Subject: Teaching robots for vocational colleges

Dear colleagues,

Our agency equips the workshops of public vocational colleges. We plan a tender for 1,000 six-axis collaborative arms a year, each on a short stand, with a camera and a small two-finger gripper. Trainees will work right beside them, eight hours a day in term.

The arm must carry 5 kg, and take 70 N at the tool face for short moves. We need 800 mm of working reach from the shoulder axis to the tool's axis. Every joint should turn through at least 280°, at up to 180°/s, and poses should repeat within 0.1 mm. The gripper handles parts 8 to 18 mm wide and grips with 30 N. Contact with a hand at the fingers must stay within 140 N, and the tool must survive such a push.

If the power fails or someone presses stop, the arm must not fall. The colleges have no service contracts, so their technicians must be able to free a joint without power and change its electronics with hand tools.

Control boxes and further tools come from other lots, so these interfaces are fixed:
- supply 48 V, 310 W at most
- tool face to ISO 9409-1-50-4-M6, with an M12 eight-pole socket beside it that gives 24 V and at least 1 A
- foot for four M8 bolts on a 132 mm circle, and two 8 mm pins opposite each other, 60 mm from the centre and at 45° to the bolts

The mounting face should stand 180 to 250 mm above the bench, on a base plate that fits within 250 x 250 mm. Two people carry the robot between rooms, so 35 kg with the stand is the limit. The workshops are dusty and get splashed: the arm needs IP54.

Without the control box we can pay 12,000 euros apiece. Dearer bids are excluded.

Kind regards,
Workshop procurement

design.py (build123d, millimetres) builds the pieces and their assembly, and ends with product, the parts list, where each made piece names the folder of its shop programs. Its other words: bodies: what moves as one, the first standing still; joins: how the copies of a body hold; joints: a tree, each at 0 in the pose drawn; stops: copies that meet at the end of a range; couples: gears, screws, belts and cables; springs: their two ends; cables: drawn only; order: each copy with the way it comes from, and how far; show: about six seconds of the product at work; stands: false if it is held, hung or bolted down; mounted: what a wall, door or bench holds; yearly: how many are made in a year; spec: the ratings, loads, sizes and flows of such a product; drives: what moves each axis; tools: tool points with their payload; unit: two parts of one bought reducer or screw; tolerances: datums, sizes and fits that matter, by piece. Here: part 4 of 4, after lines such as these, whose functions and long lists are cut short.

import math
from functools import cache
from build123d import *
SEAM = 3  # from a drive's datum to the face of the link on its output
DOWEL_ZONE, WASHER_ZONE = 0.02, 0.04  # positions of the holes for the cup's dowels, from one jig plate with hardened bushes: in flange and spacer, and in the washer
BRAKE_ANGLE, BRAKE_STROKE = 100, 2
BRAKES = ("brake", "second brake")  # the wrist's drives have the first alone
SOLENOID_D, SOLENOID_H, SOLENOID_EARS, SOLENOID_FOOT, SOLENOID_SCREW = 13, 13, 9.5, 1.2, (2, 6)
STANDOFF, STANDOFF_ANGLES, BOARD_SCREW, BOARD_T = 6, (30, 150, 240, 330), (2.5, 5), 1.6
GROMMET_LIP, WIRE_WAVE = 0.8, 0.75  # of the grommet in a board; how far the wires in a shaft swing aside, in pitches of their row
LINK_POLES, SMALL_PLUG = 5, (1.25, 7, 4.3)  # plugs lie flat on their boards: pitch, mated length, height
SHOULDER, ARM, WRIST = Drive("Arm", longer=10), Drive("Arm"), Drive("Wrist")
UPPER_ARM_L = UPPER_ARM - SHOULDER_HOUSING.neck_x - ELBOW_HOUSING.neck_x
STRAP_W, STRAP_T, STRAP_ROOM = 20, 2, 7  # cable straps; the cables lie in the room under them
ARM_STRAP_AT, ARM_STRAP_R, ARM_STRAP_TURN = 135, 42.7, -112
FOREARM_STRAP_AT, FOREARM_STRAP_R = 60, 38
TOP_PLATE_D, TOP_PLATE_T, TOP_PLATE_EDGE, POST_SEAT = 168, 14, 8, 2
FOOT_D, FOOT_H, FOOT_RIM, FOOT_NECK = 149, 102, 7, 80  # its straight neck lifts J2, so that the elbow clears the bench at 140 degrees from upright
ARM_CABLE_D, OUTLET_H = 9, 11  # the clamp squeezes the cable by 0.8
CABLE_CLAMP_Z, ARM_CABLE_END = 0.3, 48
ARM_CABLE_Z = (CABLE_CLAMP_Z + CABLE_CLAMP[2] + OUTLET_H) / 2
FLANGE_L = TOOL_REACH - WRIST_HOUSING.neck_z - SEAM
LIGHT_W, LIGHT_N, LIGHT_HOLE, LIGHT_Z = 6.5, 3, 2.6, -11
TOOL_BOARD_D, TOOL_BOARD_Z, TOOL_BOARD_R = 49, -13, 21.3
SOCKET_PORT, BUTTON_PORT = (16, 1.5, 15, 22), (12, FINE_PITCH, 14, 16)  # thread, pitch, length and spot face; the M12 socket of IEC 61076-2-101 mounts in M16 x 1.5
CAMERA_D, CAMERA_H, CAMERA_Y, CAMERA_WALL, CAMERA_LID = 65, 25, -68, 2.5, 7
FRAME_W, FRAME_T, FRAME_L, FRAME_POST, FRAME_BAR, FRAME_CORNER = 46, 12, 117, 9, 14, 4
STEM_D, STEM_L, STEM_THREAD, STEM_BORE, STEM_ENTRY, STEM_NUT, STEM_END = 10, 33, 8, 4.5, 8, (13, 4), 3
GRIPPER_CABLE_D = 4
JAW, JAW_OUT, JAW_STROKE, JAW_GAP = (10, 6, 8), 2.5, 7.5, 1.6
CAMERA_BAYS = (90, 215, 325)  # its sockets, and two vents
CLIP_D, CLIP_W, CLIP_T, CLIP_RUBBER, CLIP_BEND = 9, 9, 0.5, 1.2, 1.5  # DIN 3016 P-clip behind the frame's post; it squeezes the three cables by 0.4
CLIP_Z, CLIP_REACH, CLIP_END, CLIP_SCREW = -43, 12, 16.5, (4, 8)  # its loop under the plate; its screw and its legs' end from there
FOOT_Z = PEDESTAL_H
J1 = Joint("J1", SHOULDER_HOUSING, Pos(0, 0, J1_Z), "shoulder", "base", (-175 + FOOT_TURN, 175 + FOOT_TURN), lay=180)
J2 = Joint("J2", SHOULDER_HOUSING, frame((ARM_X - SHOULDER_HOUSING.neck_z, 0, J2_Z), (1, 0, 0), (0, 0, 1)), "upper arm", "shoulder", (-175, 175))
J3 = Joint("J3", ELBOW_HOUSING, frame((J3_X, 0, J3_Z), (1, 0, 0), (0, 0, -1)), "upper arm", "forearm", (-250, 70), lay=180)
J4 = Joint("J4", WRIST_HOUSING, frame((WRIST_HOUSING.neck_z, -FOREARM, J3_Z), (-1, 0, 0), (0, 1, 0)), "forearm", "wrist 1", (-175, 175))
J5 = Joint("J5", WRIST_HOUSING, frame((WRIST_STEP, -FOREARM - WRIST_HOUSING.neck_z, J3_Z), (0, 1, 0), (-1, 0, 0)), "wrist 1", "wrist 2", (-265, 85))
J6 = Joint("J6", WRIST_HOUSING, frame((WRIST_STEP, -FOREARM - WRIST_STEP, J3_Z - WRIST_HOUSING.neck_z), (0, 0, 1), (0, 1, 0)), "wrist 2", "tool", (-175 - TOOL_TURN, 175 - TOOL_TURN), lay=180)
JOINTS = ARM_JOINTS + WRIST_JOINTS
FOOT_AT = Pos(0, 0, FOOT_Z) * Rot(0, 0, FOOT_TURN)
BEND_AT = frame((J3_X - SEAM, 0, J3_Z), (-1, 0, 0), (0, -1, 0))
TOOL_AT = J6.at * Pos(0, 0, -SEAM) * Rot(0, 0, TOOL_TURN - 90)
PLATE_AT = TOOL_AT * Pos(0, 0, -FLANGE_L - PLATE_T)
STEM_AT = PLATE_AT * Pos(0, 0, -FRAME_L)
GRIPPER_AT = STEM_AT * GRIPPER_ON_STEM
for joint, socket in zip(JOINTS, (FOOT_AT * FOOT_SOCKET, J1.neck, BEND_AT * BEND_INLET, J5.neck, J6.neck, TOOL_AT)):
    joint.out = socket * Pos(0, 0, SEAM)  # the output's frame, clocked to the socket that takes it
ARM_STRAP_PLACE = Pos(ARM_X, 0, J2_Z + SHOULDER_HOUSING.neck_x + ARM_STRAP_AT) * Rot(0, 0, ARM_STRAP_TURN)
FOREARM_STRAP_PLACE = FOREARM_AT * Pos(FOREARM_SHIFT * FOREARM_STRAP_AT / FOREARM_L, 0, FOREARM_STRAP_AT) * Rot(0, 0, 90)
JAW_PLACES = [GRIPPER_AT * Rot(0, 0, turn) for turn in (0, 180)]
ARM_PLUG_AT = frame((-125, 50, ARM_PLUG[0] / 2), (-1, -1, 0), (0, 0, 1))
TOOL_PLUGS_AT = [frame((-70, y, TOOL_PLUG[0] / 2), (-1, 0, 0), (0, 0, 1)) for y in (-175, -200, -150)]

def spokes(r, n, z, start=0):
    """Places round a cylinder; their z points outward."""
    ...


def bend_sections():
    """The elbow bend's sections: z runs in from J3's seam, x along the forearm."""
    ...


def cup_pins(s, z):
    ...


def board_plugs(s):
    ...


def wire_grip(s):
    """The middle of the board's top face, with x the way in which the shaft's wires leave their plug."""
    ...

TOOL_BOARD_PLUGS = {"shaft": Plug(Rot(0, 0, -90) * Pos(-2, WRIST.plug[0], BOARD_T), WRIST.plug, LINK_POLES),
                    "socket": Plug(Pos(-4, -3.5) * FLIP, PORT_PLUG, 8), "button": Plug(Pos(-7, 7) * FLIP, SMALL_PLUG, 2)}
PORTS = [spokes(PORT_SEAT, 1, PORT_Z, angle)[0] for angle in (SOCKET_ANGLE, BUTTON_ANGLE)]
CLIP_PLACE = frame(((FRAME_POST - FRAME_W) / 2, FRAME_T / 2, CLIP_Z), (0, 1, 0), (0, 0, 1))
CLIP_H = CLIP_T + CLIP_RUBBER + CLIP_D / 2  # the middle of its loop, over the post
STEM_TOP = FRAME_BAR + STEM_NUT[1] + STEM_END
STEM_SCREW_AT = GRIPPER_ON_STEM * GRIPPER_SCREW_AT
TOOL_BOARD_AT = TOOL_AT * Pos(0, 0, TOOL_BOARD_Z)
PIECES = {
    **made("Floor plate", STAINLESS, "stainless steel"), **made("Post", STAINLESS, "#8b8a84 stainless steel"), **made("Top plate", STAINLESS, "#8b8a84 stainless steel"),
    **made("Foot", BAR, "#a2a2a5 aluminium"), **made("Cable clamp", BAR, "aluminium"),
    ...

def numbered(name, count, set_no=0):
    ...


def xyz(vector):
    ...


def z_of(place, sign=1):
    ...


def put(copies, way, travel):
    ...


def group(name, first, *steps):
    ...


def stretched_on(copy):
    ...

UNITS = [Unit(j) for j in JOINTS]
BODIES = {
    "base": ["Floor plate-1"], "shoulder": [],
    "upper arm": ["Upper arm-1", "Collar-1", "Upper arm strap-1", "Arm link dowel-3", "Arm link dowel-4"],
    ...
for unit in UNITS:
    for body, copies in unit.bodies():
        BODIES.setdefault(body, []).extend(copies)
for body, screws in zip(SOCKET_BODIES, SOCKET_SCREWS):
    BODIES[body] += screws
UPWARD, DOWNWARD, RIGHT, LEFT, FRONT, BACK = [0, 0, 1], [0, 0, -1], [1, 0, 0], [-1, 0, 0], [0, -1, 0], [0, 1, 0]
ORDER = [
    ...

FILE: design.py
    group("bracket", "Camera plate-1", put(["Camera-1", "Camera core-1"], DOWNWARD, 10), put(numbered("Camera screw", 2), UPWARD, 15),
          put("Gripper frame-1", DOWNWARD, 10), put(numbered("Frame screw", 2), UPWARD, 20), put("Adapter-1", UPWARD, 10), put("Tool pin-1", UPWARD, 10)),
    {"group": "gripper", "steps": [{"put": ["Gripper body-1", *numbered("Gripper jaw", 2)]}, put("Stem-1", UPWARD, 15), put("Stem screw-1", z_of(STEM_AT * STEM_SCREW_AT), 10),
                                   put(numbered("Finger", 2), DOWNWARD, 10), put(numbered("Finger screw", 2), DOWNWARD, 45)]},
    {"put": ["@robot"]},
    *[step for unit in UNITS for step in unit.closing()], stretched_on("Wrist gap ring-1"),
    put("@bracket", DOWNWARD, 15), put(numbered("Tool screw", 4), DOWNWARD, 25), put("@gripper", DOWNWARD, 30), put("Stem nut-1", UPWARD, 15), put("Cable boot-1", UPWARD, 10),
    put(["Clip band-1", "Clip liner-1"], z_of(PLATE_AT * CLIP_PLACE), 15), put("Clip screw-1", z_of(PLATE_AT * CLIP_PLACE), 15),
    {"put": ["Upper arm strap-1"], "in_place": "wound"}, {"put": ["Forearm strap-1"], "in_place": "wound"},
    put(["Arm plug-1", *numbered("Tool cable plug", 3)], UPWARD, 30),
]


# ---------------------------------------------------------------- cables
UP_WAY, DOWN_WAY, OUT_WAY, IN_WAY = (0, 0, 1), (0, 0, -1), (1, 0, 0), (-1, 0, 0)
# +48 V, 0 V and the signals, each with its place in the row and on the plug; the bus pair and the stop line share one jacket, drawn to the middle of their three poles
LINK_WIRES = [("red rubber", -1, -2), ("black rubber", 0, -1), ("grey rubber", 1, 1)]
BRAKE_LEAD_D = 1


def point(body, place, at, way):
    here = (place * Pos(*at)).position
    return [body, xyz(here), xyz(((place * Pos(*at) * Pos(*way)).position - here).normalized())]


def backward(points):
    return [[body, at, [-value + 0 for value in way]] for body, at, way in reversed(points)]


def on_plug(j, name):
    """Gives points as seen from the mouth of one of a joint's plugs, at the height of its wires."""
    p = board_plugs(j.drive)[name]
    return lambda at, way: point(j.case, j.at * Pos(0, 0, j.drive.board_top + p.wire_z) * p.place, at, way)


def shaft_way(j, row, k):
    """From the output's grommet in waves through the hollow shaft, which leaves about 2 of slack for the twist; through the board's grommet, and in a bow down to the plug."""
    s, y, r = j.drive, row * j.drive.plug[0], j.drive.wire_bend
    low, high, length = j.out * Rot(0, 0, j.lay) * Pos(0, 0, s.recess_z), j.at * wire_grip(s), s.board_z - s.recess_z
    twist = Plane(low).x_dir.get_signed_angle(Plane(high).x_dir, Plane(low).z_dir)
    waves = [point(body, low * Rot(0, 0, twist * n / 5), ((-1) ** n * WIRE_WAVE * s.plug[0], y, length * n / 5), UP_WAY) for n, body in enumerate((j.output, j.output, j.case, j.case), 1)]
    return [point(j.output, low, (0, y, -1), UP_WAY), point(j.output, low, (0, y, s.shaft_z), UP_WAY), *waves, point(j.case, high, (0, y, -BOARD_T - GROMMET_LIP), UP_WAY),
            point(j.case, high, (0, y, 0), UP_WAY), point(j.case, high, (-r, y, r), IN_WAY), on_plug(j, "shaft")((0, k * s.plug[0], 0), IN_WAY)]


def neck_way(j, row, k):
    """From the board down past the rear seat, through the window and out of the neck."""
    s, h, seen = j.drive, j.housing, on_plug(j, "neck")
    x, y, z, r = s.riser, (k + 0.5) * s.plug[0], (s.window_low + h.window_top) / 2, s.wire_bend
    bends = [((x, y, z + r), DOWN_WAY), ((x + r, y, z), OUT_WAY), ((x + 2 * r, y, z - r), DOWN_WAY), ((x + 3 * r, row * s.plug[0], h.neck_z), OUT_WAY)]
    return [seen((0, k * s.plug[0], 0), OUT_WAY), seen((r + 0.5, k * s.plug[0], -r), DOWN_WAY), *[point(j.case, j.at, at, way) for at, way in bends]]


def service_loop(row, k):
    """From J6's grommet three quarters round over the tool board, so that the board's plug is reached with the flange held 30 off. On the way the row turns over."""
    p, r = TOOL_BOARD_PLUGS["shaft"], WRIST.wire_bend
    at, middle, low = TOOL_BOARD_AT * Rot(0, 0, -90), r + p.pitch, BOARD_T + p.wire_z
    heights, turn = (SEAM - TOOL_BOARD_Z + WRIST.recess_z - 1 - r, low + p.pitch, low + WRIST.wire, low), []
    for step, z in enumerate(heights):
        over = math.radians(J6.lay * (1 - step / 3))
        turn.append(point("tool", at * Pos(middle, -r) * Rot(0, 0, 180 + 90 * step), (middle + row * p.pitch * math.cos(over), 0, z + row * WRIST.wire * math.sin(over)), (0, 1, 0)))
    return [*turn, point("tool", TOOL_BOARD_AT * p.place, (0, k * p.pitch, p.wire_z), IN_WAY)]


def link_wires(finish, row, k):
    across = row * WRIST.plug[0]
    foot = [point("base", FOOT_AT, (row * ARM.wire, ARM_CABLE_END, ARM_CABLE_Z - 1.5), (0, -1, -0.4)), point("base", FOOT_AT, (row * ARM.wire, 25, 2), (0, -1, 0))]
    tube = [point("upper arm", J2.neck, (row * ARM.plug[0], 0, UPPER_ARM_L / 2), UP_WAY)]
    bend = [point("forearm", BEND_AT * plane.location * Rot(0, 0, J3.lay * (2 - n) / 3), (0, across, 0), UP_WAY) for n, (plane, r) in enumerate(bend_sections()[1::2])]
    runs = [(ARM, foot + shaft_way(J1, row, k)), (ARM, neck_way(J1, row, k) + shaft_way(J2, row, k)), (ARM, neck_way(J2, row, k) + tube + backward(neck_way(J3, row, k))),
            (WRIST, backward(shaft_way(J3, row, k)) + bend + backward(neck_way(J4, row, k))), (WRIST, backward(shaft_way(J4, row, k)) + backward(neck_way(J5, row, k))),
            (WRIST, backward(shaft_way(J5, row, k)) + backward(neck_way(J6, row, k))), (WRIST, backward(shaft_way(J6, row, k)) + service_loop(row, k))]
    return [{"d": s.wire, "finish": finish, "through": run} for s, run in runs]


def drive_leads(j):
    s, motor, coils = j.drive, on_plug(j, "motor"), [on_plug(j, name) for name in BRAKES[:len(j.drive.brake_angles)]]
    pitch, r, (down, top) = s.plug[0], s.wire_bend, [z - s.board_top - board_plugs(s)[name].wire_z for name, z in (("motor", s.winding_top), ("brake", s.seat_top + SOLENOID_H))]
    phases = [{"d": min(s.wire, 2), "finish": finish,
               "through": [*[motor((r + 0.5 + (k + 1) * pitch, k * pitch, z), UP_WAY) for z in (down, -r)], motor((0, k * pitch, 0), IN_WAY)]}
              for k, finish in ((-1, "yellow rubber"), (0, "blue rubber"), (1, "brown rubber"))]
    x, bow = SOLENOID_D / 2 + 7, 3.2 * BRAKE_LEAD_D
    coil = [{"d": BRAKE_LEAD_D, "finish": "white rubber", "through": [brake((x, y, top), UP_WAY), brake((x - bow, y, top + bow), IN_WAY), brake((0, y, 0), IN_WAY)]}
            for brake in coils for y in (-SMALL_PLUG[0] / 2, SMALL_PLUG[0] / 2)]
    return phases + coil


def port_lead(name, port, depth, d, *loop):
    """All the cores of a port, in one jacket. Its loop lets the board be lifted out of the flange to reach the plugs."""
    p = TOOL_BOARD_PLUGS[name]
    start = point("tool", TOOL_BOARD_AT * p.place, (0, 0, p.wire_z), OUT_WAY)
    return {"d": d, "finish": "grey rubber", "through": [start, *[point("tool", TOOL_AT, at, way) for at, way in loop], point("tool", TOOL_AT * port, (0, 0, -depth), UP_WAY)]}


PORT_LEADS = [port_lead("socket", PORTS[0], SOCKET_PORT[2], 3, ((4, -3.5, -15.2), OUT_WAY), ((13.5, -3, -24.7), DOWN_WAY), ((4, -2, -34.2), IN_WAY)),
              port_lead("button", PORTS[1], BUTTON_PORT[2], 2, ((5, 7, -14.7), OUT_WAY), ((13, 6, -22.7), DOWN_WAY), ((6, 5, -30.5), IN_WAY), ((0, 11.5, -29.5), (0, 1, 0.2)))]


def slung(d, *points):
    """A cable that hangs outside. A point without a direction is counted from the arm's mounting face, and runs on from its neighbours; above that face the foot's neck is added."""
    places = [Vector(p[1]) + Vector(0, 0, FOOT_Z + (FOOT_NECK if p[1][2] > 0 else 0) if len(p) == 2 else 0) for p in points]
    through = [p if len(p) == 3 else [p[0], xyz(places[k]), xyz(((places[k + 1] - places[k]).normalized() + (places[k] - places[k - 1]).normalized()).normalized())]
               for k, p in enumerate(points)]
    return {"d": d, "finish": "black rubber", "through": through}


def under_straps(side):
    """A cable's points under the forearm's strap, which it passes toward the wrist, and under the upper arm's."""
    return ([point("forearm", FOREARM_STRAP_PLACE, (FOREARM_STRAP_R + 2.6, 5.5 * side, z), UP_WAY) for z in (-STRAP_W / 2, STRAP_W / 2)],
            [point("upper arm", ARM_STRAP_PLACE, (ARM_STRAP_R + 2.6, 6 * side - 0.4 * z, z), (0, 0.4, -1)) for z in (STRAP_W / 2, -STRAP_W / 2)])


def in_clip(angle, d):
    """A cable lies against the clip's rubber, at this angle from the screw's side."""
    at = PLATE_AT * CLIP_PLACE * Pos(0, 0, CLIP_H) * Rot(0, -angle, 0)
    return [point("tool", at, ((CLIP_D - d) / 2, side * (CLIP_W / 2 + CLIP_RUBBER), 0), (0, -1, 0)) for side in (1, -1)]


def camera_lead(aside, drop):
    """From a socket in the camera's back through the frame's window."""
    port = PLATE_AT * Pos(0, CAMERA_Y) * spokes(CAMERA_D / 2 - CAMERA_WALL, 1, -2 - CAMERA_H / 2, CAMERA_BAYS[0])[0]
    return [point("tool", port, (0, -aside, 0), UP_WAY), point("tool", PLATE_AT, (aside + 6, -FRAME_T / 2, -drop), (0, 1, -0.8))]


def outside_cables():
    """Each is clamped at the tool, and crosses itself at the forearm's strap, which gives it a service loop for the wrist and one for the elbow.
    From clip to strap it has 700 or more, and the wrist's three joints take 630 at most; from strap to strap 620 or more, and the elbow takes 470;
    from there to its plug 900 or more, and J1 and J2 take 870 at most."""
    (fore_1, upper_1), (fore_2, upper_2), (fore_3, upper_3) = map(under_straps, (-1, 0, 1))
    ends = [point("base", place, (0, 0, 0), UP_WAY) for place in TOOL_PLUGS_AT]
    gripper = slung(GRIPPER_CABLE_D, point("tool", STEM_AT, (0, 0, -STEM_L - STEM_ENTRY), UP_WAY), point("tool", STEM_AT, (0, 0, STEM_TOP + 5), UP_WAY),
                    point("tool", PLATE_AT, (2, 7, CLIP_Z - 19), (0, 0.3, 1)), *in_clip(265, GRIPPER_CABLE_D),
                    ("tool", (58, -460, 359)), ("wrist 2", (85, -400, 360)), ("wrist 1", (130, -270, 342)), ("forearm", (181, -134, 333)), ("forearm", (191, -81, 377)),
                    ("forearm", (159, -72, 438)), ("forearm", (100, -86, 469)), ("forearm", (43, -108, 471)), *fore_3,
                    ("forearm", (2, -252, 467)), ("forearm", (-24, -358, 453)), ("forearm", (-19, -366, 414)), ("forearm", (20, -276, 377)), ("upper arm", (73, -136, 341)), ("upper arm", (102, -52, 329)), *upper_3,
                    ("upper arm", (205, -72, 198)), ("shoulder", (246, -80, 91)), ("base", (264, -80, 4)), ("base", (274, -80, -44)), ("base", (242, -84, -72)), ("base", (206, -88, -135)),
                    ("base", (130, -230, -208)), ("base", (10, -215, -214)), ends[1])
    camera = slung(5, *camera_lead(3, 26), *in_clip(135, 5),
                   ("tool", (61, -459, 370)), ("wrist 2", (85, -402, 372)), ("wrist 1", (134, -267, 353)), ("forearm", (187, -129, 339)), ("forearm", (201, -78, 382)),
                   ("forearm", (175, -61, 439)), ("forearm", (101, -71, 471)), ("forearm", (37, -101, 470)), *fore_2,
                   ("forearm", (-12, -260, 470)), ("forearm", (-45, -352, 456)), ("forearm", (-35, -363, 420)), ("forearm", (14, -277, 378)), ("upper arm", (60, -136, 346)), ("upper arm", (90, -50, 335)), *upper_2,
                   ("upper arm", (198, -72, 192)), ("shoulder", (240, -80, 89)), ("base", (254, -80, 4)), ("base", (261, -78, -42)), ("base", (234, -76, -68)), ("base", (198, -80, -135)),
                   ("base", (120, -205, -208)), ("base", (10, -190, -214)), ends[0])
    trigger = slung(4, *camera_lead(-2.5, 27), *in_clip(5, 4),
                    ("tool", (38, -453, 368)), ("wrist 2", (67, -390, 353)), ("wrist 1", (106, -280, 331)), ("forearm", (120, -161, 317)), ("forearm", (94, -89, 337)),
                    ("forearm", (70, -32, 385)), ("forearm", (59, -34, 437)), ("forearm", (28, -93, 467)), *fore_1,
                    ("forearm", (-18, -254, 465)), ("forearm", (-49, -362, 444)), ("forearm", (-32, -371, 412)), ("forearm", (14, -281, 374)), ("upper arm", (69, -135, 337)), ("upper arm", (86, -48, 331)), *upper_1,
                    ("upper arm", (160, -72, 204)), ("shoulder", (169, -80, 115)), ("base", (157, -85, 14)), ("base", (113, -100, -62)), ("base", (62, -120, -94)), ("base", (40, -140, -165)),
                    ("base", (110, -135, -212)), ("base", (120, -175, -216)), ("base", (20, -160, -215)), ends[2])
    return [gripper, camera, trigger]


ARM_CABLE = slung(ARM_CABLE_D, point("base", FOOT_AT, (0, ARM_CABLE_END, ARM_CABLE_Z), (0, 1, 0)), point("base", FOOT_AT, (0, TOP_PLATE_D / 2, ARM_CABLE_Z), (0, 1, 0)),
                  point("base", FOOT_AT, (0, 140, -90), (0, 0.15, -1)), point("base", FOOT_AT, (-30, 120, -200), (-1, -0.6, -0.4)), point("base", ARM_PLUG_AT, (0, 0, 0), UP_WAY))


def cup_pin_positions(s, face, side, zone=DOWEL_ZONE):
    """For a piece that lies under (-1) or over (1) its seating face at this height. That face and the bore are the datums."""
    inside = face + side * s.cup_pin[0] / 2
    return {"datums": [[0, s.boss_d / 2 - 1, face], [0, 0, inside]], "features": [{"at": xyz(place.position), "position": zone} for place in cup_pins(s, inside)]}


product = {
    "name": "Six-axis collaborative arm with camera and gripper",
    "yearly": 1000,
    "pieces": PIECES,
    "bodies": BODIES,
    "joins": [
        ["Post-1", "Floor plate-1", "weld"], ["Post-1", "Top plate-1", "weld"], *[[pin, "Top plate-1", "press"] for pin in numbered("Foot pin", 2)],
        *[join for unit in UNITS for join in unit.joins()],
        *[[f"Arm link dowel-{k}", "Upper arm-1", "press"] for k in (3, 4)], *[[f"Wrist link dowel-{k}", "Forearm-1", "press"] for k in (1, 2)],
        ["Forearm-1", "Elbow bend-1", "glue"],
        ["Upper arm strap-1", "Upper arm-1", "tie"], ["Forearm strap-1", "Forearm-1", "tie"],  # they close on themselves by hook and loop
        *[[name, "Tool flange-1", "glue"] for name in ("Light ring-1", *numbered("Light pipe", LIGHT_N))],
        *[[name, "Tool board-1", "solder"] for name in ("Tool link plug-1", "Tool port plug-1", "Button plug-1")],
        ["Adapter-1", "Camera plate-1", "glue"], ["Tool pin-1", "Camera plate-1", "press"],
        ["Cable boot-1", "Stem-1", "press"],  # it holds by its own stretch
    ],
    "joints": [
        *[joint for unit in UNITS for joint in unit.joints()],
        *[{"name": name, "type": "slide", "on": "tool", "moves": name, "at": xyz(GRIPPER_AT.position), "axis": xyz(Plane(place).x_dir), "range": [0, JAW_STROKE]}
          for name, place in zip(("right jaw", "left jaw"), JAW_PLACES)],
    ],
    "couples": [*[unit.couple() for unit in UNITS], {"follows": "left jaw", "drive": "right jaw", "ratio": 1, "between": ["Gripper jaw-2", "Gripper jaw-1"], "unit": True}],

    "stops": [stop for unit in UNITS for stop in unit.stops()],
    "springs": [spring for unit in UNITS for spring in unit.springs()],
    # At full stretch J2 holds 132 N m: 1.8 of its motor's 2.4 N m, and 13.8 of its bridge's 15 A. That is over the gear's rated torque, which is set for 2000 rpm,
    # and under that gear's limit for average load, 140 N m.
    "drives": [*[unit.drive() for unit in UNITS], {"joint": "right jaw", "by": ["Gripper body-1", "Gripper jaw-1"], "rated": 30, "peak": 30, "speed": 15}],
    "tools": [{"on": "Tool flange-1", "at": xyz((TOOL_AT * Pos(0, 0, -FLANGE_L - 30)).position), "payload_kg": 5}],
    # Supply: 48 V by the arm plug and cable; 6.5 A in work, 15 A at most for long. The control box, which is left out, fuses this rail, holds the braking resistor,
    # and plans the moves so that the whole arm draws 28 A at most, and J4 to J6 with the tool 8 A. The screw in the foot takes the site's earth lead.
    # Stop line: 48 V, 1 A, from the box's two-channel stop circuit. It alone feeds the solenoids, which are pulled in one after another, and it enables the gate drivers.
    # At a stop the motors first brake the arm; then the box opens stop line and rail, the bridges go dead and the pins drop in, whatever the controllers or the rail do.
    # 48 V, 0 V, the CAN pair and the stop line run from board to board by the link plugs: foot, J1 to J6, tool board (1.5 mm2 to J3, 0.75 mm2 beyond).
    # Each drive board makes 12 V for its gate drivers and 3.3 V, 0.15 A, for its controller, its transceiver and the two read heads that are soldered under it.
    # Each motor: three leads to the motor plug of its board's bridge (J1 to J3 15 A, 19 A peak; J4 to J6 5.5 A, 8 A peak), whose heat goes through the gap pad and the rear seat
    # to the housing. Each solenoid: two leads to a brake plug of its own, between the stop line and a low-side switch that chops its current down to hold.
    # The tool board makes 24 V, 1.5 A, fused, for the tool socket, and 3.3 V for its controller, the light ring's lamps and the drag button.
    # The gripper (24 V, 0.13 A, from the control box) and the camera (USB, 5 V, 0.7 A, and its trigger) have cables of their own, which hang outside under the straps.
    "cables": [ARM_CABLE, *[wire for colour in LINK_WIRES for wire in link_wires(*colour)], *[lead for j in JOINTS for lead in drive_leads(j)],
               *PORT_LEADS, *outside_cables()],
    "tolerances": {"Base output flange": cup_pin_positions(ARM, ARM.hub_top, -1),
                   **{f"{s.name} {name}": cup_pin_positions(s, *seat) for s in (ARM, WRIST)
                      for name, *seat in (("output flange", s.hub_top, -1), ("cup spacer", s.hub_top, 1), ("cup washer", 0, 1, WASHER_ZONE))}},
    "order": ORDER,
    "show": [
        {"move": {pin: BRAKE_STROKE for unit in UNITS for pin in unit.pins}, "seconds": 0.2},
        {"move": {"J1": 35, "J2": 15, "J3": -5, "J4": -10, "J6": 35, "right jaw": JAW_STROKE}, "seconds": 1.2},
        {"move": {"J2": 30, "J3": 0, "J4": -30}, "seconds": 0.8},
        {"move": {"right jaw": 1}, "seconds": 0.5},
        {"move": {"J2": 0, "J3": -25, "J4": 25}, "seconds": 0.8},
        {"move": {"J1": -45, "J2": 10, "J3": -20, "J4": -20, "J5": -40, "J6": -60}, "seconds": 1.4},
        {"move": {"right jaw": JAW_STROKE}, "seconds": 0.5},
        {"move": {"J1": 0, "J2": 0, "J3": 0, "J4": 0, "J5": 0, "J6": 0, "right jaw": 0}, "seconds": 1.2},
    ],
    "stands": False,
    "mounted": ["Floor plate-1"],
    "spec": {
        "grams": 28200,
        "volts": 48, "watts": 310, "ip": 54,
        "loads": [{"on": "Tool flange-1", "newtons": 70}, {"on": "Finger-1", "newtons": 140, "way": BACK}],  # the greatest payload, and a collision at the contact limit
        "mates": [["Tool flange-1", "PCD 50"], ["Foot-1", "PCD 132"]],
    },
}
